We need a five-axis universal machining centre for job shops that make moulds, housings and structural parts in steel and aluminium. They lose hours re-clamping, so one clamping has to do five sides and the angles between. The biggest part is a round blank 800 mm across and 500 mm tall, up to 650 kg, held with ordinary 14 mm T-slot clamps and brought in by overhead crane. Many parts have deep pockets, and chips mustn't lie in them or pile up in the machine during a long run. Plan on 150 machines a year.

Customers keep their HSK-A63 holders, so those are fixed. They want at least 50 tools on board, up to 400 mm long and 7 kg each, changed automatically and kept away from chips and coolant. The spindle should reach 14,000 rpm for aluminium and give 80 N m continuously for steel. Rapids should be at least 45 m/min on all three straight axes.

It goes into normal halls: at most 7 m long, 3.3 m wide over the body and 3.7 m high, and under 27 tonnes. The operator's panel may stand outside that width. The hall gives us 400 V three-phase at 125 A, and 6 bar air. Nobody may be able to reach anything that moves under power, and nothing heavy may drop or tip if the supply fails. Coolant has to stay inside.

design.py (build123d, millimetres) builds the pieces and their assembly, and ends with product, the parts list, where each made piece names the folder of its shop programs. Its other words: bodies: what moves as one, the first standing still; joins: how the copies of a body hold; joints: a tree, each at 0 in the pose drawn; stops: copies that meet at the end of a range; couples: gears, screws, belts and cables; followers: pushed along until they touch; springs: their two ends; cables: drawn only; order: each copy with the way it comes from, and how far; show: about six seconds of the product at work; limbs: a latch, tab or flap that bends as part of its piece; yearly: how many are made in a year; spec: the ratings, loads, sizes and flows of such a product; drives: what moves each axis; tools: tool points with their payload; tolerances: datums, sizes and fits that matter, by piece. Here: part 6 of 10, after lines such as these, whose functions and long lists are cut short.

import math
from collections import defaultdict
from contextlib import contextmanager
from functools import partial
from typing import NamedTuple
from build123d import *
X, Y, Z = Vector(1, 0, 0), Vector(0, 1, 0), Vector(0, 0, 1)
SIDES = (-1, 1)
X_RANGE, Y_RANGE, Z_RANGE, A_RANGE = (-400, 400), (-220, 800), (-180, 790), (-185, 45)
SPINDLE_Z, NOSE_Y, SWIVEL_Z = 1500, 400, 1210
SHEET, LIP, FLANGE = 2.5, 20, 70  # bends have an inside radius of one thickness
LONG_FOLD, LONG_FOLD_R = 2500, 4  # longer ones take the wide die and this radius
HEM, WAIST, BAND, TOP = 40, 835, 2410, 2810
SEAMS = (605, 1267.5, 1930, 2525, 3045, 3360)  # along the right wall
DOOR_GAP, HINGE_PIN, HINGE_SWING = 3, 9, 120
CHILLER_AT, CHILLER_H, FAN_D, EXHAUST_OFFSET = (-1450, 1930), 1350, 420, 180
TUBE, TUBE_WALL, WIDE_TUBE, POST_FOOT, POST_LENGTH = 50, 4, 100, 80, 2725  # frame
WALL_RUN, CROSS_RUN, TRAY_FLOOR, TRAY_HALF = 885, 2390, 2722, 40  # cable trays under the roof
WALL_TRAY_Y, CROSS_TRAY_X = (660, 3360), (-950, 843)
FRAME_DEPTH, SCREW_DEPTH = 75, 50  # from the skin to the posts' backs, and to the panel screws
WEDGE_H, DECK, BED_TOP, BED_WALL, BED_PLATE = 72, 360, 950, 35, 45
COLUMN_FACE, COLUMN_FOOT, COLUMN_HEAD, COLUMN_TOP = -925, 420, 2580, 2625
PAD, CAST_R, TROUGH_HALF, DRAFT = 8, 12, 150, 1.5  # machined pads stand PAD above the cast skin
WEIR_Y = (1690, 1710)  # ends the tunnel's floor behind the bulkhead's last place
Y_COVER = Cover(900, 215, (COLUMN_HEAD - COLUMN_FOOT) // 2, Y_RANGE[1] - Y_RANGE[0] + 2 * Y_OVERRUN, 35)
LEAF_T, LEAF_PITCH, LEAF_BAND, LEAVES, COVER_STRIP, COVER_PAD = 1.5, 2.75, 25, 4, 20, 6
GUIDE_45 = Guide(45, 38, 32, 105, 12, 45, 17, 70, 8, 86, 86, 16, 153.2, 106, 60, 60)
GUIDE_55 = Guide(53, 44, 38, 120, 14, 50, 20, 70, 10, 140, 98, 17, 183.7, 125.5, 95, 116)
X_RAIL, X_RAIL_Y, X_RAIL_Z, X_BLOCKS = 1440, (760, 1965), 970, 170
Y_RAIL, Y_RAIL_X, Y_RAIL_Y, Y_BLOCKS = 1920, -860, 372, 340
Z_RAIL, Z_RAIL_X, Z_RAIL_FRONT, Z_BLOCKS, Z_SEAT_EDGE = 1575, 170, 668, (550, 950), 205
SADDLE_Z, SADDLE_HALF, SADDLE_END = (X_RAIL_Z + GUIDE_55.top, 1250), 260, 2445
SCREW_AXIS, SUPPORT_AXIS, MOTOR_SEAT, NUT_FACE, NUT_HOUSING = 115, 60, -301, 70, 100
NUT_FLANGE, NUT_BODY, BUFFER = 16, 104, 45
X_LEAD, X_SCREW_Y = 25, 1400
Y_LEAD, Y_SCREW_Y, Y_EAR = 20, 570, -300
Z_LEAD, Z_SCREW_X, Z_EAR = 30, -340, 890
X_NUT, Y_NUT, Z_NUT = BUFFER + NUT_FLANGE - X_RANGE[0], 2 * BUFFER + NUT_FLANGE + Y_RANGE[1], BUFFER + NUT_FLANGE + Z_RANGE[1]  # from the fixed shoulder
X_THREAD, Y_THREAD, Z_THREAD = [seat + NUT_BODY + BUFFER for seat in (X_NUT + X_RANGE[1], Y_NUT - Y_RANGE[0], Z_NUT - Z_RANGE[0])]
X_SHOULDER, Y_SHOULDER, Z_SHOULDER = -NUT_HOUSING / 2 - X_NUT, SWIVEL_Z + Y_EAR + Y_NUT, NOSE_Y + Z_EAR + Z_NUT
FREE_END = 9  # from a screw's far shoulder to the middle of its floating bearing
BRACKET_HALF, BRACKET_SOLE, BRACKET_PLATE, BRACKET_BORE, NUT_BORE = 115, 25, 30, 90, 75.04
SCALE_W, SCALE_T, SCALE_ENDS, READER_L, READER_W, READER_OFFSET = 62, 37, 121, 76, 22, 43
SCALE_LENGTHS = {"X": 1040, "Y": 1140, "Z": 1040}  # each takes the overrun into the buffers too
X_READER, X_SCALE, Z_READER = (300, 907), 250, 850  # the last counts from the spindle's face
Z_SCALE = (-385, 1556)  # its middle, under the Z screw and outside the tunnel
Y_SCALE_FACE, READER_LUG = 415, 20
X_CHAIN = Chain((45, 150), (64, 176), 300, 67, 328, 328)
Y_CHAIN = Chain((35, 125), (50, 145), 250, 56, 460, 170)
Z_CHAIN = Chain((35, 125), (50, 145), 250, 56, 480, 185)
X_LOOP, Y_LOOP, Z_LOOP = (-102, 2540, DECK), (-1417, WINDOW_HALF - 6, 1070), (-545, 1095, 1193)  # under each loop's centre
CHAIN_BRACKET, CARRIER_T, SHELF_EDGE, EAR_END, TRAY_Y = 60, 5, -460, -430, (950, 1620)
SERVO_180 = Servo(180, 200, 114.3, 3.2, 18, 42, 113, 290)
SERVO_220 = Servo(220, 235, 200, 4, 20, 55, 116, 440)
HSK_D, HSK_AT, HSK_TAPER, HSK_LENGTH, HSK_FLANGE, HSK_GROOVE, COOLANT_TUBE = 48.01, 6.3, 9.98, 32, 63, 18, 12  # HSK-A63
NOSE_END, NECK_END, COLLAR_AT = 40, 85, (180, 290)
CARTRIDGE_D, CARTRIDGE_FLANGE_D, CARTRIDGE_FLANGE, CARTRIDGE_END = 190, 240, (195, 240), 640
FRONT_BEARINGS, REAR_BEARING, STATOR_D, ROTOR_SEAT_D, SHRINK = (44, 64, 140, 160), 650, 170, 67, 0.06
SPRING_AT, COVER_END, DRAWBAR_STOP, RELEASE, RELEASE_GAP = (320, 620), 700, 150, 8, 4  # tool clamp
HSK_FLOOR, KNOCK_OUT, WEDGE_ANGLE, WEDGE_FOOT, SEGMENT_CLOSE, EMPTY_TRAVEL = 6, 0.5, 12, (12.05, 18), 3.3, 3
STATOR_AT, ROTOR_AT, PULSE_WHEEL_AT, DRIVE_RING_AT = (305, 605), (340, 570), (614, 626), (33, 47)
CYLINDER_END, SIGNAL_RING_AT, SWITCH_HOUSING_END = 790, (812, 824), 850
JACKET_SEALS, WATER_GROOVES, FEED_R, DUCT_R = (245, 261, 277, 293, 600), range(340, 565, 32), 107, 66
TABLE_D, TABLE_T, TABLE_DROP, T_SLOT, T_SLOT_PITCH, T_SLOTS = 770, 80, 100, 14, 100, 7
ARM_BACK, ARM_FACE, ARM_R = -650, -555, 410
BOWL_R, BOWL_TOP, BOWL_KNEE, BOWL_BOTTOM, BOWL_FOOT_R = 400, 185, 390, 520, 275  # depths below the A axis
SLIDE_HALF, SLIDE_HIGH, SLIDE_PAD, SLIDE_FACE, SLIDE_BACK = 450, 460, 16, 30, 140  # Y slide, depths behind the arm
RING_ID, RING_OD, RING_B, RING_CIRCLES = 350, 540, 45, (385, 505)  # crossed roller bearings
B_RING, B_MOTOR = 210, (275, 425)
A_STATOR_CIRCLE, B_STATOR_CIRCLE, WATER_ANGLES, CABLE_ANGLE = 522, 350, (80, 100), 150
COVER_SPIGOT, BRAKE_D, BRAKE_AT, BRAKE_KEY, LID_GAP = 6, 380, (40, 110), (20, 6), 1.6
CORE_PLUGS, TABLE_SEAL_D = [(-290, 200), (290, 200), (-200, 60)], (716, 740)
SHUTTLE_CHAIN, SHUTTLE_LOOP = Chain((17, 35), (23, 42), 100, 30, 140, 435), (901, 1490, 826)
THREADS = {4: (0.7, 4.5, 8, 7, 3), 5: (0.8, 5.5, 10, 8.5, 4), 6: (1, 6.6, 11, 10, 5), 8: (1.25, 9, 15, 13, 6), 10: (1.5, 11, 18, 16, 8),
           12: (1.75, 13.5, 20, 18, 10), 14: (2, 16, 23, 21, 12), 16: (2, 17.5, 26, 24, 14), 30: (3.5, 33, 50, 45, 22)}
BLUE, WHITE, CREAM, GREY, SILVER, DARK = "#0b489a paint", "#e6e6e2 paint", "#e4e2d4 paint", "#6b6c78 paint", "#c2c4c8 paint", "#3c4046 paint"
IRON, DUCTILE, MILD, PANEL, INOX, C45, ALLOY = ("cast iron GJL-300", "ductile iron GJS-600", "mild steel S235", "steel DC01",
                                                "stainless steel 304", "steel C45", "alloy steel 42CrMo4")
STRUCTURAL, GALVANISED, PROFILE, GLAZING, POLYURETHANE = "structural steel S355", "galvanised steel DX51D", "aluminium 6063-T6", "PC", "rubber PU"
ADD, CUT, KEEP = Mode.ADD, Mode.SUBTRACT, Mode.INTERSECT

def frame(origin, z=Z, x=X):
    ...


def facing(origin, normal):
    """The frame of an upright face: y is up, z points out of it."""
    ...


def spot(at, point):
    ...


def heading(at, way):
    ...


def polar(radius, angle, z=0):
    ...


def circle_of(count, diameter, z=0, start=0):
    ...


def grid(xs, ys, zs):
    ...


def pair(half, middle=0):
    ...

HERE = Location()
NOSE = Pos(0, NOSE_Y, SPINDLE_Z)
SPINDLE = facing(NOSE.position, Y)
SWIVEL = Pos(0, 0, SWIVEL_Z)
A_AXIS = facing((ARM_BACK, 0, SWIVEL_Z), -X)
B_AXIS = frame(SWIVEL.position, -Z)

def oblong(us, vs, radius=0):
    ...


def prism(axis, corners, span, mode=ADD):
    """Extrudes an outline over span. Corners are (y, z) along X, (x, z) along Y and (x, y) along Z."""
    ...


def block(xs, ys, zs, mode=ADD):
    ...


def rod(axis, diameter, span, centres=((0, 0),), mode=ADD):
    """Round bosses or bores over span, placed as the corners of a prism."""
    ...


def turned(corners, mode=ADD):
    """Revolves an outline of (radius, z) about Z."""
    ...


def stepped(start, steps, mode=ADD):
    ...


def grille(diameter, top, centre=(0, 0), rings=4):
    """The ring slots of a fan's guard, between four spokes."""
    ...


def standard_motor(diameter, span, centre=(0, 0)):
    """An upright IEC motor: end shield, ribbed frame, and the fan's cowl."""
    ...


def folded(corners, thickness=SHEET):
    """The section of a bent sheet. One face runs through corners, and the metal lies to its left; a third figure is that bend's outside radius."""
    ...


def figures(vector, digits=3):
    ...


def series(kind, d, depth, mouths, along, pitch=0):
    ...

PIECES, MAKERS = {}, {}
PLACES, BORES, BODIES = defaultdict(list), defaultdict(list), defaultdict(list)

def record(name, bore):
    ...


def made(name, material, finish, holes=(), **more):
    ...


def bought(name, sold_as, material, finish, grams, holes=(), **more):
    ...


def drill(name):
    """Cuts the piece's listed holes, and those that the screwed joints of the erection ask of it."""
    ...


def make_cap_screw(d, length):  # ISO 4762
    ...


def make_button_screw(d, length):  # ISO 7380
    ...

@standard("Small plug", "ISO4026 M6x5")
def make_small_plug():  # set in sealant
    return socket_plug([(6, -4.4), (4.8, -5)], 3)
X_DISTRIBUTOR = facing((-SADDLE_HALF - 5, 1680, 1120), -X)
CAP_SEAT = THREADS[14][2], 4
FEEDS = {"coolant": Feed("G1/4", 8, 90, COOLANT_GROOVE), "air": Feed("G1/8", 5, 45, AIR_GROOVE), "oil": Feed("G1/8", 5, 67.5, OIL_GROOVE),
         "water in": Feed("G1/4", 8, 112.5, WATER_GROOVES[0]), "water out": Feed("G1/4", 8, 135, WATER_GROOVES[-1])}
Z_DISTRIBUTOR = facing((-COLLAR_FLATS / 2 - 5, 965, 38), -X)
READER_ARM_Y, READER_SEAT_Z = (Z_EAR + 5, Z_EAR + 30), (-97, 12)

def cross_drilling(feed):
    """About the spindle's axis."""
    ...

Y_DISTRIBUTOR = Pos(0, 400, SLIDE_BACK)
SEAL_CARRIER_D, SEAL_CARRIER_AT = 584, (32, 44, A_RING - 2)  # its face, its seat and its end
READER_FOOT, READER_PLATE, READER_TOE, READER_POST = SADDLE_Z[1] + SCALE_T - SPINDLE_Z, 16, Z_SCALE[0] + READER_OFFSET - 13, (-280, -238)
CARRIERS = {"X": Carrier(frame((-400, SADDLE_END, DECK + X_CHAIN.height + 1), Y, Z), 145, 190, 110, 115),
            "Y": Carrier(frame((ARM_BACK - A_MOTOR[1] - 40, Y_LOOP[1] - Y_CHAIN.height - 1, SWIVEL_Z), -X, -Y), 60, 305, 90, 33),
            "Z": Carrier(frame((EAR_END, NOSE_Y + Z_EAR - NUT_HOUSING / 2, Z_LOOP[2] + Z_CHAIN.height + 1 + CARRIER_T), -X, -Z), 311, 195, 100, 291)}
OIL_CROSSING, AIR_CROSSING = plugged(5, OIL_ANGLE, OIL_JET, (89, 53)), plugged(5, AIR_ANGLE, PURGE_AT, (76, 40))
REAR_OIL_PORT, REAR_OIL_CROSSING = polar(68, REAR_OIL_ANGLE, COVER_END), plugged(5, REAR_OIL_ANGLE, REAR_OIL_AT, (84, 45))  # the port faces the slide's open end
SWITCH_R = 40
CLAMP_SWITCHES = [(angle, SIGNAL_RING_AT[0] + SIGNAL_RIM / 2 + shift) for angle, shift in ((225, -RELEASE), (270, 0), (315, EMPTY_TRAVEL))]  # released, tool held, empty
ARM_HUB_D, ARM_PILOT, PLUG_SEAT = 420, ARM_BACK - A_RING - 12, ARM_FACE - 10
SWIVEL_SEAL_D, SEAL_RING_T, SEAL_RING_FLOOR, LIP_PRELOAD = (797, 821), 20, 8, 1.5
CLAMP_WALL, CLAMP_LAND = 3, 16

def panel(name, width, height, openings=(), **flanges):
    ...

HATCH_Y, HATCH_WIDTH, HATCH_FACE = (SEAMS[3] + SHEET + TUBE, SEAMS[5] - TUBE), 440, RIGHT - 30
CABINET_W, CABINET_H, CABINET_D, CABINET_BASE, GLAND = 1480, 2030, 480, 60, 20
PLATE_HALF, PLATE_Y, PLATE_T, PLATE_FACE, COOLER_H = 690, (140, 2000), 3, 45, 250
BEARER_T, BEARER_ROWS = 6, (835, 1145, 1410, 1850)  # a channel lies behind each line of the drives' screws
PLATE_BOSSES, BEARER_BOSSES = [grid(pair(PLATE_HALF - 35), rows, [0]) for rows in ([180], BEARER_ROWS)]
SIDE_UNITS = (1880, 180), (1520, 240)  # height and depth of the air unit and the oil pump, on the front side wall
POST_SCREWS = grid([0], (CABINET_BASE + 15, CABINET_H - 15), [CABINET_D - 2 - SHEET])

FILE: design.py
@bought("Cabinet", "control cabinet body 1480 x 2030 x 480, IP54, with plinth, glands and air-water heat exchanger", MILD, "#d2d3d0 paint", 155000)
def make_cabinet():
    with BuildPart() as cabinet:
        block(pair(CABINET_W / 2), (CABINET_BASE, CABINET_H), (0, CABINET_D))
        block(pair(CABINET_W / 2), (0, CABINET_BASE), (0, CABINET_D - 115))
        prism("Y", oblong((100, 700), (40, 400), 10), (CABINET_H, CABINET_H + COOLER_H))  # heat exchanger
        block(pair(CABINET_W / 2 - 2), (CABINET_BASE + 2, CABINET_H - 2), (2, CABINET_D - 2), CUT)
        block(pair(CABINET_W / 2 - 35), (CABINET_BASE + 25, CABINET_H - 25), (2, CABINET_D), CUT)
        block(pair(CABINET_W / 2 - 30), (4, CABINET_BASE + 2), (30, CABINET_D - 145), CUT)
        rod("Y", 220, (CABINET_H - 2, CABINET_H + 60), [(x, 220) for x in pair(150, 400)], CUT)  # its intake and outlet
        for side in SIDES:  # an upright in each rear corner carries the plate's bosses
            block((side * (PLATE_HALF - 55), side * (CABINET_W / 2 - 2)), (CABINET_BASE + 2, CABINET_H - 2), (2, 6))
        rod("Z", 24, (2, PLATE_FACE - PLATE_T), PLATE_BOSSES)
        rod("Z", 24, (2, PLATE_FACE - PLATE_T - BEARER_T), BEARER_BOSSES)
        rod("Z", 12, (CABINET_D, CABINET_D + 4.6), POST_SCREWS)  # weld nuts of the middle post
        for height, _ in SIDE_UNITS:  # tapped bars
            block((CABINET_W / 2 - 12, CABINET_W / 2 - 2), pair(15, height), (2, CABINET_D - 2))
        for bore in BORES["Cabinet"]:
            if bore.kind == "drilled":  # a gland grips each cable
                rod("Z", bore.d + 10, (-GLAND, 0), [bore.at])
        drill("Cabinet")
    return cabinet.part


@bought("Cabinet seal", "self-adhesive foam door seal for a cabinet 1480 x 2030", "foam", "black rubber", 600)
def make_cabinet_seal():
    top = CABINET_D + LIP + 5 - SHEET
    with BuildPart() as seal:
        prism("Z", oblong(pair(CABINET_W / 2 - 15), (CABINET_BASE + 3, CABINET_H - 3), 10), (CABINET_D, top))
        for side in SIDES:
            block((side * 18, side * (CABINET_W / 2 - 32)), (CABINET_BASE + 20, CABINET_H - 20), (CABINET_D, top), CUT)
        block(pair(DOOR_GAP + 3 * SHEET), (0, CABINET_H), (CABINET_D + 5, top), CUT)  # the doors' edges meet here
        rod("Z", 12.4, (CABINET_D, CABINET_D + 4.7), POST_SCREWS, CUT)
    return seal.part


@made("Cabinet post", GALVANISED, "zinc steel")
def make_cabinet_post():  # backs the seal between the doors, which lock behind it; it comes out for the mounting plate
    depth = FRAME_DEPTH - LIP - 7
    return panel("Cabinet post", WIDE_TUBE, CABINET_H - CABINET_BASE - 8, left=depth, right=depth, bottom=0, top=0)


@made("Mounting plate", GALVANISED, "zinc steel")
def make_mounting_plate():
    return panel("Mounting plate", 2 * PLATE_HALF, PLATE_Y[1] - PLATE_Y[0], left=32, right=32, bottom=32, top=32, thickness=PLATE_T)


@made("Plate bearer", MILD, "zinc steel")
def make_plate_bearer():  # stiffens the mounting plate and gives the drives' screws their thread
    with BuildPart() as channel:
        prism("X", folded([(55, -35), (55, 0), (-55, 0), (-55, -35)], BEARER_T), pair(PLATE_HALF - 12))
        drill("Plate bearer")
    return channel.part


def cabinet_unit(name, width, height, depth, shaft=0):
    """A drive or switch: back plate with two lugs, case, and a terminal recess. A drive has a heat sink, a display and bus sockets."""
    with BuildPart() as unit:
        block(pair(width / 2), pair(height / 2), (0, 4))
        prism("Z", oblong(pair(width / 2), pair(height / 2 - 20), 3), (4, depth))
        block(pair(width / 2 - 10), (30 - height / 2, 70 - height / 2), (depth - 15, depth), CUT)
        if shaft:
            block(pair(4), pair(4), (depth, shaft))
        else:
            with Locations((0, 0, 29)):
                with GridLocations(14, 0, width // 14 - 1, 1):
                    Box(9, height, 40, mode=CUT)
            block((20 - width / 2, 80 - width / 2), (height / 2 - 70, height / 2 - 40), (depth - 2, depth), CUT)
            with Locations((width / 2 - 30, height / 2 - 85, depth)):
                with GridLocations(0, 28, 1, 4):
                    Box(14, 16, 24, mode=CUT)
        drill(name)
    return unit.part


CABINET_UNITS = {"Line module": (300, 520, 290), "Spindle drive": (300, 520, 290), "Large drive": (260, 400, 260), "Axis drive": (170, 330, 230),
                 "Small drive": (170, 260, 200), "Controller": (200, 330, 230), "Main breaker": (105, 200, 110)}


@bought("Line module", "regenerative line module 55 kW, 400 V, with filter, chopper and braking resistor 100 kJ", "aluminium and steel", "dark grey paint", 32000)
def make_line_module():
    return cabinet_unit("Line module", *CABINET_UNITS["Line module"])


@bought("Spindle drive", "spindle drive with safe torque off and overvoltage protection 37 kW, 400 V, 85 A", "aluminium and steel", "dark grey paint", 26000)
def make_spindle_drive():
    return cabinet_unit("Spindle drive", *CABINET_UNITS["Spindle drive"])


@bought("Large drive", "servo drive with safe torque off 15 kW, 400 V, 37 A", "aluminium and steel", "dark grey paint", 16000)
def make_large_drive():
    return cabinet_unit("Large drive", *CABINET_UNITS["Large drive"])


@bought("Axis drive", "servo drive with safe torque off 7.5 kW, 400 V, 26 A", "aluminium and steel", "dark grey paint", 8000)
def make_axis_drive():
    return cabinet_unit("Axis drive", *CABINET_UNITS["Axis drive"])


@bought("Small drive", "double servo drive with safe torque off 2 x 3 kW, 400 V, 12 A", "aluminium and steel", "dark grey paint", 6500)
def make_small_drive():
    return cabinet_unit("Small drive", *CABINET_UNITS["Small drive"])


@bought("Controller", "CNC unit with safety PLC 24 V 120 W", "aluminium and steel", "grey paint", 4500)
def make_controller():
    return cabinet_unit("Controller", *CABINET_UNITS["Controller"])


@bought("Switch handle", "lockable door coupling handle, red on yellow, for a square shaft 8; it holds the door while the switch is on", "PA6", "red plastic", 160)
def make_switch_handle():
    with BuildPart() as handle:
        stepped(-34, [(22, 0), (66, 10)])
        prism("Z", oblong(pair(8), pair(32), 6), (10, 32))
        block(pair(8), pair(4.3), (-34, -8), CUT)  # wide enough for the door to swing off the shaft
        turned([(0, -34), (10, -34), (4.3, -24), (0, -24)], CUT)  # finds the switch's shaft as the door shuts
        drill("Switch handle")
    return handle.part


RAIL_LENGTH, RAIL_HEIGHT = 960, 7.5


@bought("Hat rail", "top-hat rail EN 60715 35 x 7.5, 960 long", "steel", "zinc steel", 320)
def make_hat_rail():
    half = [(12.5, 1), (12.5, RAIL_HEIGHT), (17.5, RAIL_HEIGHT), (17.5, RAIL_HEIGHT - 1), (13.5, RAIL_HEIGHT - 1), (13.5, 0)]
    with BuildPart() as rail:
        prism("X", half + [(-u, v) for u, v in half[::-1]], pair(RAIL_LENGTH / 2))
        drill("Hat rail")
    return rail.part


WIRING_DUCT = (1270, 44, 110)


@bought("Wiring duct", "slotted wiring duct 44 x 110 with lid, self-adhesive, 1270 long", "PVC", "grey plastic", 900)
def make_wiring_duct():
    length, width, depth = WIRING_DUCT
    with BuildPart() as duct:
        block(pair(length / 2), pair(width / 2), (0, depth))
        block(pair(length / 2), pair(width / 2 - 2), (2, depth - 2), CUT)
        with Locations((0, 0, depth / 2)):
            with GridLocations(25, 0, length // 25, 1):
                Box(8, width, depth - 24, mode=CUT)
        drill("Wiring duct")  # fingers are broken out for the wires
    return duct.part


RAIL_UNITS = {"Power supply": (110, 130, 130), "Safety relay": (45, 100, 120), "Motor starter": (45, 170, 100), "Line contactor": (70, 140, 150),
              "Terminal strip": (900, 60, 65), "Branch breaker": (81, 90, 100), "Supply breaker": (54, 90, 90)}


def rail_unit(name, pitch=15):
    """A case whose two barbs snap behind the lips of a top-hat rail; its terminals lie on two shoulders."""
    width, height, depth = RAIL_UNITS[name]
    half = [(17.6, RAIL_HEIGHT), (17.6, RAIL_HEIGHT - 1.05), (17, RAIL_HEIGHT - 1.05), (18.5, 3), (19.5, 3), (19.5, 20), (21, 20), (21, 3),
            (height / 2, 3), (height / 2, depth - 12), (height / 2 - 18, depth - 12), (height / 2 - 18, depth)]
    with BuildPart() as case:
        prism("X", half + [(-u, v) for u, v in half[::-1]], pair(width / 2))
        with Locations((0, 0, depth - 12)):
            with GridLocations(pitch, height - 18, width // pitch, 2):
                Box(6, 8, 12, mode=CUT)
    return case.part


@bought("Power supply", "power supply 400 V to 24 V 40 A, with four fused outputs, for top-hat rail", "PA6", "grey plastic", 1500)
def make_power_supply():
    return rail_unit("Power supply")


@bought("Safety relay", "safety relay, two channels, with instant and delayed contacts, 24 V 4 W", "PA6", "yellow plastic", 300)
def make_safety_relay():
    return rail_unit("Safety relay")


@bought("Motor starter", "motor starter with breaker and contactor to 4 kW, 400 V, coil 24 V", "PA6", "grey plastic", 700)
def make_motor_starter():
    return rail_unit("Motor starter")


@bought("Line contactor", "contactor 3 x 110 A, 400 V, coil 24 V", "PA6", "grey plastic", 1700)
def make_line_contactor():
    return rail_unit("Line contactor", 23)


@bought("Branch breaker", "circuit breaker 3 x 40 A, curve D, 25 kA, 400 V, terminals to 50 mm2, for top-hat rail", "PA6", "grey plastic", 700)
def make_branch_breaker():  # protects the 10 mm2 lead along the starters
    return rail_unit("Branch breaker", 27)


@bought("Supply breaker", "miniature circuit breaker 3 x 6 A, curve C, 400 V, for top-hat rail", "PA6", "grey plastic", 380)
def make_supply_breaker():  # protects the 24 V supply and its 1.5 mm2 lead
    return rail_unit("Supply breaker", 18)


@bought("Terminal strip", "strip of spring terminals and earth terminals, 2.5 to 35 mm2", "PA6", "grey plastic", 2200)
def make_terminal_strip():
    return rail_unit("Terminal strip", 28)


@bought("Main breaker", "lockable main switch and breaker 3 x 125 A, 400 V", "PA6", "black plastic", 2100)
def make_main_breaker():
    return cabinet_unit("Main breaker", *CABINET_UNITS["Main breaker"], shaft=CABINET_D + 10 - PLATE_FACE)


@bought("Hydraulic unit", "hydraulic power unit 80 bar, 8 L/min, 1.5 kW, 400 V, tank 40 L, with accumulator and valves", MILD, "grey paint", 85000)
def make_hydraulic_unit():
    lid, motor, accumulator = 360, (40, -130), (90, 160)
    with BuildPart() as unit:
        block(pair(220), pair(300), (0, 6))
        prism("Z", oblong(pair(192), pair(252), 15), (6, lid - 8))
        prism("Z", oblong(pair(200), pair(260), 15), (lid - 8, lid))
        prism("Z", oblong(pair(189), pair(249), 12), (9, lid - 8), CUT)
        standard_motor(180, (lid, 700), motor)
        block((-50, motor[0]), pair(45, motor[1]), (550, 640))  # terminal box
        for d, zs in ((130, (280, lid)), (80, (200, 280)), (22, (90, 200)), (60, (40, 90))):  # bell housing, gear pump, suction pipe, strainer
            rod("Z", d, zs, [motor])
        block(pair(189), (-22, -19), (40, 260))  # baffle
        rod("Z", 40, (lid, 420), [accumulator])
        with Locations((*accumulator, 520)):
            Cylinder(70, 100)
            with Locations(*grid([0], [0], pair(50))):
                Sphere(69)
        block((-180, -60), (0, 220), (lid, 500))  # manifold, with the relief valve
        for y in (30, 83, 136, 189):  # valves of the tool release, the two clamps and the gripper's jaws, with their coils
            block((-155, -85), pair(23, y), (500, 550))
            rod("X", 40, (-198, -42), [(y, 526)])
        rod("X", 63, (-60, -30), [(50, 455)])  # gauge
        rod("Z", 90, (150, 410), [(-120, -190)])  # return filter
        rod("Z", 60, (lid, 405), [(150, 10)])  # filler and breather
        rod("Z", 12, (lid - 8, 405), [(150, 10)], CUT)
        prism("X", oblong(pair(18), (170, 320), 10), (192, 200))  # level gauge
        rod("X", 30, (192, 204), [(150, 30)])  # drain
        drill("Hydraulic unit")
    return unit.part


@bought("Chiller", "water chiller 8 kW cooling, 3.5 kW, 400 V", MILD, "#d2d3d0 paint", 160000)
def make_chiller():
    with BuildPart() as chiller:
        block(pair(250), pair(340), (0, 6))
        prism("Z", oblong(pair(250), pair(300), 10), (6, CHILLER_H))
        rod("Z", FAN_D, (CHILLER_H, CHILLER_H + 50))  # fan
        grille(FAN_D, CHILLER_H + 50, rings=10)
        prism("X", oblong((-220, -100), (1250, 1310), 4), (-250, -247), CUT)  # controller
        prism("X", oblong(pair(12, 200), (150, 450), 10), (-250, -247), CUT)  # level gauge
        for k in range(12):
            block((-250, -244), pair(240), pair(10, 650 + 50 * k), CUT)
        drill("Chiller")
    return chiller.part


@bought("Exhaust duct", "round air duct 420 with an offset of 180, 1130 long", GALVANISED, "zinc steel", 12000)
def make_exhaust_duct():  # leads the chiller's heat out through the roof
    rings = [(0, 0), (0, 350), (EXHAUST_OFFSET, 900), (EXHAUST_OFFSET, TOP + 30 - DECK - CHILLER_H)]
    with BuildPart() as duct:
        for d, mode in ((FAN_D + 2.4, ADD), (FAN_D + 0.4, CUT)):
            loft([Pos(0, y, z) * Face(Wire.make_circle(d / 2)) for y, z in rings], ruled=True, mode=mode)
    return duct.part


AIR_VALVES = {"purge": 45, "shutter": 73, "mixer": 101, "taper": 129}


@bought("Air unit", "air service unit G1/2, 6 bar, with lockable dump valve, filter, regulator, four solenoid valves 24 V and a pilot check plate", "aluminium", "aluminium", 4100)
def make_air_unit():
    with BuildPart() as unit:
        block(pair(170), pair(40), (0, 4))
        prism("Z", oblong((-150, 30), pair(35), 5), (4, 80))
        for x, d, ys in ((-120, 40, (35, 70)), (-60, 52, (-160, -35)), (0, 46, (35, 110))):  # dump valve's knob, filter's bowl, regulator's knob
            rod("Y", d, ys, [(x, 42)])
        rod("Z", 50, (80, 100))  # gauge
        for x in AIR_VALVES.values():
            block(pair(13, x), pair(35), (4, 65))
        block(pair(13, AIR_VALVES["shutter"]), pair(35), (65, 85))  # this valve stands on the pilot check, which holds the raised shutter when the air fails
        drill("Air unit")
    return unit.part


@bought("Oil pump", "central lubrication pump 30 bar, 3 L, 24 V 40 W, with level switch and oil-air mixer", "aluminium and PA6", "#d8c890 plastic", 4200)
def make_oil_pump():
    with BuildPart() as pump:
        block(pair(170), pair(40), (0, 4))
        prism("Y", oblong((-150, 10), (4, 140), 15), (-190, 110))  # tank, with the pump on its lid
        block((10, 150), pair(35), (4, 65))  # outlets and mixer
        drill("Oil pump")
    return pump.part


DUCT_X, DUCT_Y, DUCT_Z, DUCT_T = (-1185, -915), (900, 3620), (DECK - PAD, DECK + 60), 2


@made("Cable duct", GALVANISED, "zinc steel")
def make_cable_duct():
    with BuildPart() as duct:
        prism("Y", folded([(DUCT_X[0], DUCT_Z[1]), *[(x, DUCT_Z[0], DUCT_T + LONG_FOLD_R) for x in DUCT_X], (DUCT_X[1], DUCT_Z[1])], DUCT_T), DUCT_Y)
        drill("Cable duct")
    return duct.part


def roof_tray(length, height):
    prism("Z", folded([(-TRAY_HALF, height), *[(x, 0, DUCT_T + LONG_FOLD_R) for x in pair(TRAY_HALF)], (TRAY_HALF, height)], DUCT_T), (0, length))


@made("Cross tray", MILD, DARK)
def make_cross_tray():
    with BuildPart() as channel:
        roof_tray(CROSS_TRAY_X[1] - CROSS_TRAY_X[0], TOP - TUBE - TRAY_FLOOR)
    return channel.part


@made("Wall tray", MILD, DARK)
def make_wall_tray():
    front, rear = WALL_TRAY_Y
    with BuildPart() as channel:
        roof_tray(rear - front, TOP - TUBE - TRAY_FLOOR - 2)
        prism("X", oblong((-10, TUBE), pair(TRAY_HALF + 30, CROSS_RUN - front)), (TRAY_HALF - 12, TRAY_HALF), CUT)  # the cross tray comes in here
        for y, half in ((SEAMS[1] + 110, 150), (CROSS_RUN - 100, 25), (HATCH_Y[0] + 20, 60), (SEAMS[4] - 35, 40)):  # outlets to the doors' locks and the station
            prism("Y", oblong(pair(TRAY_HALF - 14), pair(half, y - front), 8), (0, DUCT_T), CUT)
    return channel.part


@bought("Mist collector", "oil mist collector 1200 m3/h, 1.1 kW, 400 V, inlet 150", MILD, WHITE, 70000)
def make_mist_collector():
    with BuildPart() as collector:
        block(pair(300), pair(400), (0, 5))
        prism("Y", oblong(pair(260), (5, 470), 30), pair(400))
        rod("Z", 300, (470, 515), [(0, 180)])  # outlet
        rod("Y", 150, (-460, -400), [(0, 200)])
        rod("Y", 146, (-460, -400), [(0, 200)], CUT)
        drill("Mist collector")
    return collector.part


# ---------------------------------------------------------------- Erection: its terms

class Placed(NamedTuple):
    piece: str
    at: Location
    body: str


PLACED, JOINS, JOINTS, STOPS, COUPLES, FOLLOWERS, SPRINGS, DRIVES = {}, [], [], [], [], [], [], []
BENCHES = [[]]  # the order of assembly, and above it the groups that are being built aside
CAP, BUTTON = "Cap", "Button"
SCREW_KINDS = {CAP: ("ISO4762", make_cap_screw), BUTTON: ("ISO7380", make_button_screw)}
FRAME = "frame"


def also(piece, at=HERE, on=FRAME):
    """Places a copy in the step that was begun last."""
    PLACES[piece].append(at)
    copy = f"{piece}-{len(PLACES[piece])}"
    PLACED[copy] = Placed(piece, at, on)
    BODIES[on].append(copy)
    BENCHES[-1][-1]["put"].append(copy)
    return copy


def step(*moves, **more):
    """Begins a step; the moves lead from the place outward."""
    way = {"path": [figures(move) for move in moves]} if moves[1:] else {"from": figures(moves[0].normalized(), 6), "travel": round(moves[0].length)}
    BENCHES[-1].append({"put": [], **way, **more})


def put(piece, at=HERE, on=FRAME, out=200 * Z):
    """Places a copy in a step of its own; out is the way back to where it comes from, in the piece's frame."""
    step(heading(at, out))
    return also(piece, at, on)


@contextmanager
def group(name, *moves):
    BENCHES.append([])
    yield
    steps = BENCHES.pop()
    BENCHES[-1].append({"group": name, "steps": steps})
    step(*moves)
    BENCHES[-1][-1]["put"].append("@" + name)


def join(how, copy, *others):
    JOINS.extend([other, copy, how] for other in others)


def hole(copy, kind, mouth, way, d, depth, pitch=0):
    piece, at, _ = PLACED[copy]
    record(piece, *series(kind, d, depth, [spot(at.inverse(), mouth)], heading(at.inverse(), way), pitch or (THREADS[d][0] if kind == "tapped" else 0)))


def bolt(screw, through, into, at, seats, way, grip, sink=0, then=(), **more):
    """Screws (kind, size, length) with their heads on seats and their shanks along way, both in the frame at.
    grip is the length down to the tapped piece, sink the depth of the counterbore, then the further moves on the way out."""
    kind, d, length = screw
    piece, (norm, maker), (pitch, clear, counterbore, *_) = f"{kind} screw M{d}x{length}", SCREW_KINDS[kind], THREADS[d]
    PIECES[piece], MAKERS[piece] = {"bought": f"{norm} M{d}x{length}"}, partial(maker, d, length)
    way = heading(at, way)
    step(way * -(length + sink + 2), *[heading(at, move) for move in then], **more)
    for seat in [spot(at, seat) for seat in seats]:
        also(piece, Plane(seat, z_dir=-way).location, PLACED[into].body)
        hole(into, "tapped", seat + way * grip, way, d, length - grip + 3 * pitch)
        for copy in through:
            hole(copy, "clear", seat, way, clear, grip + 0.5)
        if sink:
            hole(through[0], "counterbore", seat - way * sink, way, counterbore, sink)


def bolt_from_aside(screw, through, into, at, seats, grip, sunk=False):
    """Screws about the z of the frame at that come in radially, under a flange."""
    for seat in seats:
        bolt(screw, through, into, at, [seat], Z, grip, then=[-7 * Z] * sunk + [Vector(seat.X, seat.Y).normalized() * 50])


def joint(name, kind, on, moves, at, axis=Z, span=None, **more):
    JOINTS.append({"name": name, "type": kind, "on": on, "moves": moves, "at": figures(at.position), "axis": figures(heading(at, axis), 6),
                   **({"range": list(span)} if span else {}), **more})


def stops(name, span, copy, ends):
    STOPS.extend({"joint": name, "at": value, "between": [copy, end]} for value, end in zip(span, ends))


def drive(name, by, rated, peak, speed, brake=False):
    DRIVES.append({"joint": name, "by": list(by), "rated": rated, "peak": peak, "speed": speed, "brake": brake})


def up(at, z):
    return at * Pos(0, 0, z)


def unit(fixed, moving, at, on, moves, out=200 * Z):
    """A bought unit of a fixed and a moving part."""
    return put(fixed, at, on, out), also(moving, at, moves)


# ---------------------------------------------------------------- Erection: bed, column and linear axes

def lay_guide(axis, guide, length, at, base, moves, stations):
    """A rail with its two carriages, which are pushed aside for the screws under them."""
    bar = put(f"{axis} rail", at, PLACED[base].body)
    runners = [also(f"{axis} carriage", at * Pos(station, 0), moves) for station in stations]
    seats = [Vector((k + 0.5) * guide.pitch - length / 2, 0, guide.height - guide.sink) for k in range(round(length / guide.pitch))]
    covered = [seat for seat in seats if any(abs(seat.X - station) < guide.length / 2 + guide.screw for station in stations)]
    aside = {runner: figures(heading(at, X * side * (guide.length + 30))) for runner, side in zip(runners, SIDES)}
    for some, more in (([seat for seat in seats if seat not in covered], {}), (covered, {"aside": aside})):
        bolt((CAP, guide.screw, guide.screw_length), [bar], base, at, some, -Z, guide.height - guide.sink, guide.sink, **more)
    return runners


def bolt_to_carriages(slide, runners, guide, screw, grip, sink=0):
    for runner in runners:
        bolt(screw, [slide], runner, PLACED[runner].at, grid(pair(guide.along / 2), pair(guide.across / 2), [guide.top + grip]), -Z, grip, sink)


def bolt_to_nut(slide, housing, length, grip, sink):
    bolt((CAP, 12, length), [slide], housing, PLACED[housing].at, grid(pair(50), [NUT_FACE + grip], pair(25, NUT_HOUSING / 2)), -Y, grip, sink)


SCREW_DRIVES = {"X": ("Feed", SERVO_180, X_THREAD, X_NUT, X_LEAD, X_RANGE, 1, "End"), "Y": ("Lift", SERVO_220, Y_THREAD, Y_NUT, Y_LEAD, Y_RANGE, -1, "Long"),
                "Z": ("Feed", SERVO_180, Z_THREAD, Z_NUT, Z_LEAD, Z_RANGE, -1, "End")}  # the last two: sense of the axis along the screw, buffer at the fixed end


def fit_screw_drive(axis, rotor, at, base, moves):
    """Motor, coupling, supports, screw and nut, built aside and bolted down as one. Gives the nut's housing and the motor."""
    kind, servo, length, seat, lead, span, sense, buffer = SCREW_DRIVES[axis]
    on = PLACED[base].body
    with group(f"{rotor} drive", heading(at, 400 * Y)):
        screw, nut = put(f"{axis} screw", at, rotor), also(f"{axis} nut", up(at, seat), moves)
        housing = put("Nut housing", up(at, seat), moves, length * Z)
        bolt((CAP, 10, 35), [nut], housing, up(at, seat), [polar(46.5, end + turn, -NUT_FLANGE) for end in (0, 180) for turn in (-45, -15, 15, 45)], Z, NUT_FLANGE)
        near = put(f"{buffer} buffer", at, rotor, -300 * Z)
        far = put("End buffer", up(at, length - BUFFER), rotor)
        free, bearing = unit("Free support", "Free support bearing", up(at, length + FREE_END), on, rotor)
        join("press", screw, near, far, bearing)
        support = "Lift support" if kind == "Lift" else "Fixed support"
        fixed, _ = unit(support, f"{support} ring", at, on, rotor, -200 * Z)
        put("Screw lock nut", up(at, -97), rotor, -100 * Z)
        bellows = put(f"{kind} coupling", up(at, -233), rotor, -100 * Z)
        bracket = put(f"{kind} bracket", at, on, -250 * Y)
        bolt((CAP, 16, 120), [fixed], bracket, at, grid(pair(65), [30], (-16, -49)), -Y, 30 + SUPPORT_AXIS)
        motor = unit(f"{kind} motor", f"{kind} motor shaft", up(at, MOTOR_SEAT) * Rot(0, 0, -90 * (axis == "Y")), on, rotor, -200 * Z)
        bolt((CAP, 12, 40), motor[:1], bracket, up(at, MOTOR_SEAT), circle_of(4, servo.circle, -servo.flange, 45), Z, servo.flange)
        join("clamp", screw, bellows)
        join("clamp", motor[1], bellows)
    bolt((CAP, 16, 50), [bracket], base, at, grid(pair(99), [BRACKET_SOLE - 2 - SCREW_AXIS], (-40, -240)), -Y, BRACKET_SOLE - 2, 2)
    bolt((CAP, 16, 120), [free], base, at, grid(pair(65), [30], [length + FREE_END]), -Y, 30 + SUPPORT_AXIS)
    joint(rotor, "hinge", on, rotor, at)
    COUPLES.append({"follows": rotor, "drive": f"{axis.lower()} axis", "ratio": -sense * 360 / lead, "between": [screw, nut], "unit": True})
    stops(f"{axis.lower()} axis", span, nut, (near, far)[::sense])
    return housing, motor


def fit_cover(axis, cover, at, moves, span):
    """A telescopic cover about the frame at, whose y is the axis. Gives its frame and the plate that goes with the slide."""
    offset = -sum(span) / 2
    step(heading(at, 200 * Z), 2000 * X)
    guides, head = also(f"{axis} cover frame", at), also(f"{axis} cover head", at * Pos(0, offset), moves)
    ahead, leader = head, f"{axis.lower()} axis"
    for layer, size in enumerate(("short", "middle", "long"), 1):  # the scissors share the travel out evenly
        piece, share = f"{axis} cover {size} leaf", 1 - layer / LEAVES
        leaf = also(piece, at * Pos(0, offset * share), piece.lower())
        joint(piece.lower(), "slide", FRAME, piece.lower(), at, Y, [end * share for end in span])
        COUPLES.append({"follows": piece.lower(), "drive": leader, "ratio": share / (share + 1 / LEAVES), "between": [leaf, ahead], "unit": True})
        ahead, leader = leaf, piece.lower()
    return guides, head


def screw_cover_end(guides, cover, base, side, then=()):
    seats = grid(pair(270), [side * (cover.reach - SHEET)], [-LEAVES * LEAF_PITCH - 11])
    bolt((BUTTON, 6, 12), [guides], base, PLACED[guides].at, seats, side * Y, SHEET, then=then)


def fit_scale(axis, reader_at, base, moves, offset):
    """A scale whose middle lies offset along the x of its reader's frame. Gives the reader."""
    piece, at, half = "Long scale" if axis == "Y" else "Short scale", reader_at * Pos(offset, 0), (SCALE_LENGTHS[axis] + READER_L) / 2
    housing, reader = put(piece, at, PLACED[base].body, 60 * Z), also(f"{piece} reader", reader_at, moves)
    bolt((CAP, 6, 35), [housing], base, at, grid((-half, 0, half), [6], [SCALE_T - 12]), -Z, SCALE_T - 12, 12)
    return reader


def bolt_to_reader(slide, reader):
    bolt((CAP, 6, 35), [slide], reader, PLACED[reader].at, grid(pair(20), [-READER_OFFSET], [SCALE_T + READER_LUG]), -Z, READER_LUG)


def fit_distributor(slide, at):
    at = PLACED[slide].at * at
    bolt((CAP, 6, 35), [put("Oil distributor", at, PLACED[slide].body, 60 * Z)], slide, at, grid(pair(47), [0], [24]), -Z, 24)


CHAINS = {"X": (X_CHAIN, Pos(X_LOOP)), "Y": (Y_CHAIN, frame(Y_LOOP, -Y, -Z)), "Z": (Z_CHAIN, frame(Z_LOOP, Z, -Y)),
          "Shuttle": (SHUTTLE_CHAIN, frame(SHUTTLE_LOOP, Z, -Y))}


def fit_chain(axis, base, slide, aside, out=None):
    (chain, at), carrier = CHAINS[axis], CARRIERS[axis]
    floor, across = (chain.outside[0] - chain.inside[0]) / 2, pair(chain.inside[1] / 2 - 9)
    angle = put(f"{axis} chain carrier", carrier.at, PLACED[slide].body)
    bolt((CAP, 8, 20), [angle], slide, carrier.at, grid([carrier.screws], pair(28), [CARRIER_T]), -Z, CARRIER_T)
    for y in across:
        hole(angle, "clear", spot(at, (CHAIN_BRACKET / 2 - chain.moving_run, y, chain.height + 1)), heading(at, Z), THREADS[6][1], CARRIER_T + 0.5)
    links = put(f"{axis} chain", at, PLACED[base].body, out or aside)
    bolt((BUTTON, 6, 12 if axis == "Z" else 20), [links], base, at, grid([CHAIN_BRACKET / 2 - chain.fixed_run], across, [floor]), -Z, floor,
         then=[chain.outside[0] * Z, aside])


def erect_base():
    step(100 * Z)
    wedges = [also("Levelling wedge", Pos(x, y) * Rot(0, 0, turn)) for x, y, turn in
              [*[(-1640, y, 0) for y in (-830, 830, 2400, 3890)], *[(780, y, 180) for y in (560, 2400, 3890)], (-560, -770, 90), (400, -250, 90), (-560, 3840, -90)]]
    bed = put("Bed")
    for wedge in wedges:
        join("rests", wedge, bed)
    column = put("Column", out=700 * Z)
    for seats, then in ((grid([-830], (-420, -210, 0, 210, 420), [COLUMN_FOOT]), [400 * X]),
                        (grid([-1550], (250, 500), [COLUMN_FOOT]) + grid((-1550, -1270, -990), [750], [COLUMN_FOOT]), [])):
        bolt((CAP, 30, 110), [column], bed, HERE, seats, -Z, COLUMN_FOOT - DECK, then=then)
    for x, y in ((-760, -315), (-1550, 625)):
        join("press", bed, put("Column dowel", Pos(x, y, COLUMN_FOOT - 100), out=120 * Z))
        hole(column, "reamed", Vector(x, y, COLUMN_FOOT), -Z, 20, COLUMN_FOOT - DECK + 0.5)
        hole(bed, "reamed", Vector(x, y, DECK), -Z, 20, 45)
    bolt((BUTTON, 8, 16), [put("Cable duct", out=700 * Z)], bed, HERE, grid([sum(DUCT_X) / 2], (DUCT_Y[0] + 20, DUCT_Y[1] - 20), [DUCT_Z[0] + DUCT_T]), -Z, DUCT_T)
    return bed, column


def erect_x_axis():
    joint("x axis", "slide", FRAME, "saddle", Pos(0, X_SCREW_Y, SADDLE_Z[0]), X, X_RANGE)
    runners = [runner for y in X_RAIL_Y for runner in lay_guide("X", GUIDE_55, X_RAIL, Pos(0, y, X_RAIL_Z), BED, "saddle", pair(X_BLOCKS))]
    housing, motor = fit_screw_drive("X", "x screw", facing((X_SHOULDER, X_SCREW_Y, SADDLE_Z[0] - NUT_FACE), X), BED, "saddle")
    drive("x axis", motor, 10800, 27000, 1083)  # 48 N m on a lead of 25
    reader = fit_scale("X", Pos(X_READER[0], X_READER[1] + READER_OFFSET, SADDLE_Z[0] - SCALE_T), BED, "saddle", X_SCALE - X_READER[0])
    saddle, sink = put("Saddle", on="saddle"), SADDLE_Z[1] - SADDLE_Z[0] - 35
    bolt_to_carriages(saddle, runners, GUIDE_55, (CAP, 14, 50), 35, sink)
    bolt_to_nut(saddle, housing, 55, 35, sink)
    step(20 * Z)
    for bore in [bore for bore in BORES["Saddle"] if bore.kind == "counterbore" and bore.at[1] < WEIR_Y[0]]:  # in the tunnel's floor
        if bore.d < CAP_SEAT[0]:
            hole(saddle, "counterbore", Vector(bore.at), -Z, *CAP_SEAT)
        join("press", saddle, also("Sealing cap", Pos(bore.at), "saddle"))
    bolt_to_reader(saddle, reader)
    fit_distributor(saddle, X_DISTRIBUTOR)
    fit_chain("X", BED, saddle, 300 * Y)
    return saddle


def erect_z_axis():
    joint("z axis", "slide", "saddle", "z slide", NOSE, Y, Z_RANGE)
    middle = Z_RAIL_FRONT + Z_RAIL / 2
    runners = [runner for x in pair(Z_RAIL_X) for runner in
               lay_guide("Z", GUIDE_45, Z_RAIL, frame((x, middle, SADDLE_Z[1]), Z, Y), SADDLE, "z slide", [NOSE_Y + y - middle for y in Z_BLOCKS])]
    for k, at in enumerate(PLACES["Z rail"], 1):
        join("clamp", f"Z rail-{k}", put("Rail strip", at, "saddle", -(Z_RAIL + 100) * X))
    station = NOSE_Y + Z_READER
    reader = fit_scale("Z", frame((Z_SCALE[0], station, SADDLE_Z[1]), Z, Y), SADDLE, "z slide", Z_SCALE[1] - station)
    bracket = put("Reader bracket", up(NOSE, READER_FOOT), "z slide")
    bolt((CAP, 6, 35), [bracket], reader, PLACED[reader].at, grid(pair(20), [-READER_OFFSET], [SCALE_T + READER_PLATE]), -Z, READER_PLATE)
    housing, motor = fit_screw_drive("Z", "z screw", facing((Z_SCREW_X, Z_SHOULDER, SADDLE_Z[1] + SCREW_AXIS), -Y), SADDLE, "z slide")
    drive("z axis", motor, 9000, 22500, 1333)  # 48 N m on a lead of 30
    slide = put("Z slide", NOSE, "z slide", 300 * Z)
    bolt_to_carriages(slide, runners, GUIDE_45, (CAP, 10, 55), 40)
    bolt_to_nut(slide, housing, 45, 25, 20)
    step(250 * Y, 15 * Z, 60 * X, 600 * Z)
    arm, (front, rear) = also("Reader arm", NOSE, "z slide"), READER_ARM_Y
    bolt((CAP, 8, 35), [arm], slide, NOSE, grid([Z_DISTRIBUTOR.position.X - READER_LUG], [(front + rear) / 2], pair(42, sum(READER_SEAT_Z) / 2)), X, READER_LUG)
    bolt((CAP, 6, 35), [arm], bracket, NOSE, grid((READER_TOE + 20, READER_POST[1] - 20), [rear], [READER_FOOT + READER_PLATE / 2]), -Y, rear - front)
    fit_distributor(slide, Z_DISTRIBUTOR)
    tray = put("Chain tray", Pos(Z_LOOP), "saddle", -200 * X)
    bolt((BUTTON, 8, 16), [tray], SADDLE, HERE, grid([SHELF_EDGE - 3], range(TRAY_Y[0] + 45, TRAY_Y[1], 290), [Z_LOOP[2] + 30]), X, 3, then=[150 * Z])
    fit_chain("Z", tray, slide, -200 * Y, 600 * X)
    return slide

def fit_tool_clamp(shaft, cover):
    """The springs draw the cone back and spread the segments in the holder; the piston pushes it forward."""
    on, turns, released = PLACED[cover].body, PLACED[shaft].body, {}
    join("press", shaft, put("Drive ring", SPINDLE, turns, -100 * Z))
    join("glue", shaft, put("Segment cage", SPINDLE, turns, -120 * Z))
    for k in range(1, 7):
        at = SPINDLE * Rot(0, 0, 60 * k)
        closed = heading(at, -SEGMENT_CLOSE * X)
        step(closed, -120 * Y)
        segment = also("Clamping segment", at, f"segment {k}")
        released[segment] = figures(closed)
    cone = put("Draw cone", SPINDLE, "drawbar", -120 * Z)
    step(-60 * Y, aside={cone: figures((KNOCK_OUT - RELEASE) * Y), **released})
    arbor, _ = [also(piece, SPINDLE * Rot(180, 0, 0), "tool") for piece in ("Mill arbor", "Insert mill")]
    spring, bar = put("Drawbar spring", up(SPINDLE, SPRING_AT[0]), turns, 500 * Z), put("Drawbar", SPINDLE, "drawbar", 750 * Z)
    head, at = put("Drawbar head", SPINDLE, "drawbar"), up(SPINDLE, COVER_END)
    case, piston = unit("Release cylinder", "Release piston", at, on, "release piston")
    bolt((CAP, 8, 30), [case], cover, at, circle_of(4, 136, 16, 45), -Z, 16)
    put("Signal ring", SPINDLE, "drawbar")
    housing = put("Switch housing", SPINDLE, on)
    bolt((CAP, 6, 16), [housing], case, SPINDLE, circle_of(3, 96, CYLINDER_END + 8, 30), -Z, 8)
    for angle, z in CLAMP_SWITCHES:
        put("Clamp switch", SPINDLE * facing(polar(SWITCH_R, angle, z), polar(1, angle)), on, 50 * Z)
    union = put("Union body", up(SPINDLE, SWITCH_HOUSING_END), on)
    also("Union rotor", up(SPINDLE, SIGNAL_RING_AT[1]), "drawbar")
    bolt((CAP, 5, 25), [union], housing, SPINDLE, circle_of(3, 66, SWITCH_HOUSING_END + 10, 90), -Z, 10)
    joint("tool release", "slide", on, "release piston", at, -Z, (0, RELEASE + RELEASE_GAP))
    joint("drawbar", "slide", turns, "drawbar", SPINDLE, -Z, (0, RELEASE))
    stops("tool release", (0, RELEASE + RELEASE_GAP), piston, (case, case))
    stops("drawbar", [0], cone, [segment])
    stops("drawbar", [RELEASE], bar, [shaft])
    drive("tool release", (case, piston), 22000, 22000, 40)  # 80 bar on a ring 70 x 36
    FOLLOWERS.append({"joint": "drawbar", "between": [head, piston], "toward": -1})
    for segment in released:  # the set's own spring closes them on the cone
        _, at, name = PLACED[segment]
        joint(name, "slide", turns, name, at, -X, (0, SEGMENT_CLOSE))
        stops(name, (0, SEGMENT_CLOSE), segment, (arbor, cone))
        FOLLOWERS.append({"joint": name, "between": [segment, cone], "toward": 1})
    joint("tool", "slide", turns, "tool", SPINDLE, -Z, (0, HSK_LENGTH), comes_out=True, after={"tool release": RELEASE + RELEASE_GAP})
    stops("tool", [0], arbor, [shaft])
    FOLLOWERS.append({"joint": "tool", "between": [arbor, cone], "toward": -1})
    SPRINGS.append({"copy": spring, **{end: [body, figures(spot(SPINDLE, z * Z))] for end, body, z in zip(("from", "to"), (turns, "drawbar"), SPRING_AT)}})


def fit_plug(crossing):
    """Shuts a cross drilling about the spindle's axis, just under the surface."""
    mouth, way = Vector(crossing[0].at), Vector(crossing[0].along)
    put("Small plug" if crossing[0].d == 6 else "Large plug", SPINDLE * facing(mouth + way * 0.8, -way), "z slide", 20 * Z)


def fit_o_rings(piece, at, heights, on):
    for z in heights:
        put(piece, up(at, z), on, 500 * Z)


def erect_spindle():
    on, turns, back = "z slide", "spindle", 750 * Z
    for feed in FEEDS.values():
        fit_plug(cross_drilling(feed))
    joint("spindle", "hinge", on, turns, SPINDLE, -Z)
    with group("motor spindle", -750 * Y):
        shaft = put("Spindle shaft", SPINDLE, turns)
        for k, z in enumerate(FRONT_BEARINGS):
            unit("Front bearing outer", "Front bearing inner", up(SPINDLE, z), on, turns, back)
            if k == 1:
                put("Inner spacer", up(SPINDLE, z + 20), turns, back)
                put("Outer spacer", up(SPINDLE, z + 20), on, back)
        put("Front lock nut", up(SPINDLE, FRONT_BEARINGS[-1] + 20), turns, back)
        rotor = put("Spindle rotor", up(SPINDLE, ROTOR_AT[0]), turns, back)
        housing = put("Spindle housing", SPINDLE, on, back)
        stator = put("Spindle stator", up(SPINDLE, STATOR_AT[0]), on, back)
        join("press", shaft, rotor)
        join("press", housing, stator)
        gasket = put("Nose gasket", up(SPINDLE, NOSE_END - 1), on, -100 * Z)
        ring = put("Nose ring", SPINDLE, on, -100 * Z)
        bolt((CAP, 6, 35), [ring, gasket], housing, SPINDLE, circle_of(8, 128, 17), Z, NOSE_END - 17, 7)
        fit_plug(OIL_CROSSING)
        fit_plug(AIR_CROSSING)
        fit_o_rings("Jacket O-ring", SPINDLE, JACKET_SEALS, on)
        join("press", shaft, put("Pulse wheel", up(SPINDLE, PULSE_WHEEL_AT[0]), turns))
        with group("spindle end cover", 200 * Y):
            cover, at = put("Spindle end cover", SPINDLE, on), up(SPINDLE, CARTRIDGE_END - 10) * Rot(0, 0, -15)
            bolt((CAP, 4, 25), [put("Pulse reader", at, on, -50 * Z)], cover, at, grid([60], pair(13), [-16]), Z, 16)
            fit_plug(REAR_OIL_CROSSING)
            put("Oil fitting", SPINDLE * Pos(REAR_OIL_PORT), on, 30 * Z)
        bolt((CAP, 5, 25), [cover], housing, SPINDLE, circle_of(6, 180, CARTRIDGE_END + 15), -Z, 15)
        join("press", cover, unit("Rear bearing outer", "Rear bearing inner", up(SPINDLE, REAR_BEARING), on, turns)[0])
        put("Rear lock nut", up(SPINDLE, REAR_BEARING + 18), turns)
        fit_tool_clamp(shaft, cover)
    drive("spindle", (stator, rotor), 100, 130, 96000)
    bolt((CAP, 10, 45), [housing], Z_SLIDE, SPINDLE, circle_of(8, 216, CARTRIDGE_FLANGE[1] - 29, 22.5), Z, 29, 16)
    collar = put("Spindle collar", SPINDLE, on, -600 * Z)
    bolt((BUTTON, 6, 25), [collar], housing, SPINDLE, circle_of(4, 224, COLLAR_AT[0]), Z, CARTRIDGE_FLANGE[0] - COLLAR_AT[0])


def erect_y_axis():
    joint("y axis", "slide", FRAME, "y slide", Pos(Y_RAIL_X, 0, SWIVEL_Z), Z, Y_RANGE, after={"z axis": Z_RANGE[1]})
    runners = [runner for y in pair(Y_RAIL_Y) for runner in
               lay_guide("Y", GUIDE_55, Y_RAIL, frame((Y_RAIL_X, y, SPINDLE_Z), X, Z), COLUMN, "y slide", pair(Y_BLOCKS, SWIVEL_Z - SPINDLE_Z))]
    reader = fit_scale("Y", frame((Y_RAIL_X - SCALE_W / 2, Y_SCALE_FACE, SWIVEL_Z), Y, -Z), COLUMN, "y slide", -sum(Y_RANGE) / 2)
    screws = [fit_screw_drive("Y", f"{name} y screw", frame((COLUMN_FACE + SCREW_AXIS, y, Y_SHOULDER), -Z, Y), COLUMN, "y slide")
              for name, y in zip(("front", "rear"), pair(Y_SCREW_Y))]
    drive("y axis", screws[0][1], 54000, 126000, 833, brake=True)  # two motors of 95 N m in step, on leads of 20
    slide = put("Y slide", A_AXIS, "y slide", -500 * Z)
    bolt_to_carriages(slide, runners, GUIDE_55, (CAP, 14, 50), 35, SLIDE_BACK - SLIDE_FACE - 35)
    for housing, _ in screws:
        bolt_to_nut(slide, housing, 55, 35, 25)
    bolt_to_reader(slide, reader)
    fit_distributor(slide, Y_DISTRIBUTOR)
    return slide


def fit_ring_bearing(axis, at, housing, moves):
    outer, inner = unit(f"{axis} bearing outer", f"{axis} bearing inner", at, PLACED[housing].body, moves, -130 * Z)
    bolt((CAP, 12, 55), [outer], housing, at, circle_of(12, RING_CIRCLES[1], 13, 15), Z, RING_B - 13, 13)
    return inner


def fit_clamp_sleeve(axis, at, length, on):
    with group(f"{axis.lower()} clamp", heading(at, 900 * Z)):
        clamp = put(f"{axis} clamp sleeve", at, on)
        fit_o_rings(f"{axis} clamp O-ring", at * Rot(180, 0, 0), (CLAMP_LAND / 2, length - CLAMP_LAND / 2), on)
    return clamp


def erect_y_cover():
    on, face, (front, seat, _) = "y slide", SLIDE_PAD - LEAF_T, SEAL_CARRIER_AT
    carrier = put("Seal carrier", A_AXIS, on, -100 * Z)
    bolt((CAP, 6, 16), [carrier], Y_SLIDE, A_AXIS, circle_of(6, SEAL_CARRIER_D - 21, front + 6.5), Z, seat - front - 6.5, 6.5)
    join("press", carrier, put("Hub seal", up(A_AXIS, front + 2), on, -100 * Z))
    guides, head = fit_cover("Y", Y_COVER, facing((ARM_BACK - face, 0, COLUMN_FOOT + Y_COVER.reach), X), on, Y_RANGE)
    for side, reach in zip(SIDES, (300, 400)):  # reached through the column's window
        screw_cover_end(guides, Y_COVER, COLUMN, side, [-side * reach * Y, -1000 * Z])
    ring = put("Seal ring", up(A_AXIS, face - SEAL_RING_T), on, -100 * Z)
    join("glue", ring, head)
    for screw, x, y, thick in (((CAP, 6, 35), 400, 145, SEAL_RING_T), ((BUTTON, 6, 20), 255, 190, SEAL_RING_FLOOR)):
        bolt(screw, [ring, head], Y_SLIDE, A_AXIS, grid(pair(x), pair(y), [face - thick]), Z, thick + LEAF_T)
    join("press", ring, put("Swivel seal", up(A_AXIS, face - SEAL_RING_FLOOR) * Rot(180, 0, 0), on))


def build_table(arm):
    """The B drive goes into the arm from above and below, and the table onto it."""
    on, turns = "arm", "table"
    joint("b axis", "hinge", on, turns, SWIVEL)
    race = fit_ring_bearing("B", up(B_AXIS, B_RING), arm, turns)
    with group("b rotor", 500 * Z):
        shaft, rotor = put("B shaft", B_AXIS, turns), put("B rotor", up(B_AXIS, B_MOTOR[0]), turns, 300 * Z)
        bolt((CAP, 8, 50), [shaft], rotor, B_AXIS, circle_of(6, 290, B_MOTOR[0] - 35, 30), Z, 35, 60)
    bolt((CAP, 12, 40), [shaft], race, B_AXIS, circle_of(12, RING_CIRCLES[0], B_RING - 17), Z, 17, 13)
    end = up(B_AXIS, B_MOTOR[1])
    stator, cover = put("B stator", up(B_AXIS, B_MOTOR[0]), on, 300 * Z), put("B end cover", end, on)
    bolt((CAP, 8, 50), [cover], stator, end, circle_of(6, B_STATOR_CIRCLE, 31), -Z, 31)
    bolt((CAP, 10, 45), [cover], arm, end, circle_of(6, 430, 31, 30), -Z, 31 - COVER_SPIGOT)
    clamp = fit_clamp_sleeve("B", up(end, 45), 100, on)
    encoder, drum = put("B encoder", up(end, 61), on), also("B encoder drum", up(end, 63), turns)
    join("press", shaft, drum)
    bolt((CAP, 6, 50), [encoder, clamp], cover, end, circle_of(8, 230, 85), -Z, 40)
    for piece, seal, at, seats in (("Bowl cover", "Bowl gasket", up(B_AXIS, BOWL_BOTTOM + LID_GAP), circle_of(12, 514, 5)),
                                   ("Arm end plate", "End plate gasket", facing((BOWL_R + 5 + LID_GAP, 0, SWIVEL_Z - 300), X), grid(pair(90), pair(65), [8]))):
        gasket, lid = put(seal, up(at, -2), on), put(piece, at, on)
        bolt((BUTTON, 6, 20), [lid, gasket], arm, at, seats, -Z, seats[0].Z + LID_GAP)
    for y, z in CORE_PLUGS:
        put("Core plug", SWIVEL * facing((PLUG_SEAT, y, z), X), on, 80 * Z)
    join("press", arm, put("Table seal", up(SWIVEL, -BOWL_TOP - 6), on, 700 * Z))
    top = up(SWIVEL, -TABLE_DROP)
    seats = grid(pair(100), pair(T_SLOT_PITCH / 2), [-45]) + grid(pair(60), pair(1.5 * T_SLOT_PITCH), [-45])
    bolt((CAP, 16, 60), [put("Table", top, turns, 600 * Z)], shaft, top, seats, -Z, TABLE_T - 45, 45)
    drive("b axis", (stator, rotor), 1000, 1900, 300, brake=True)
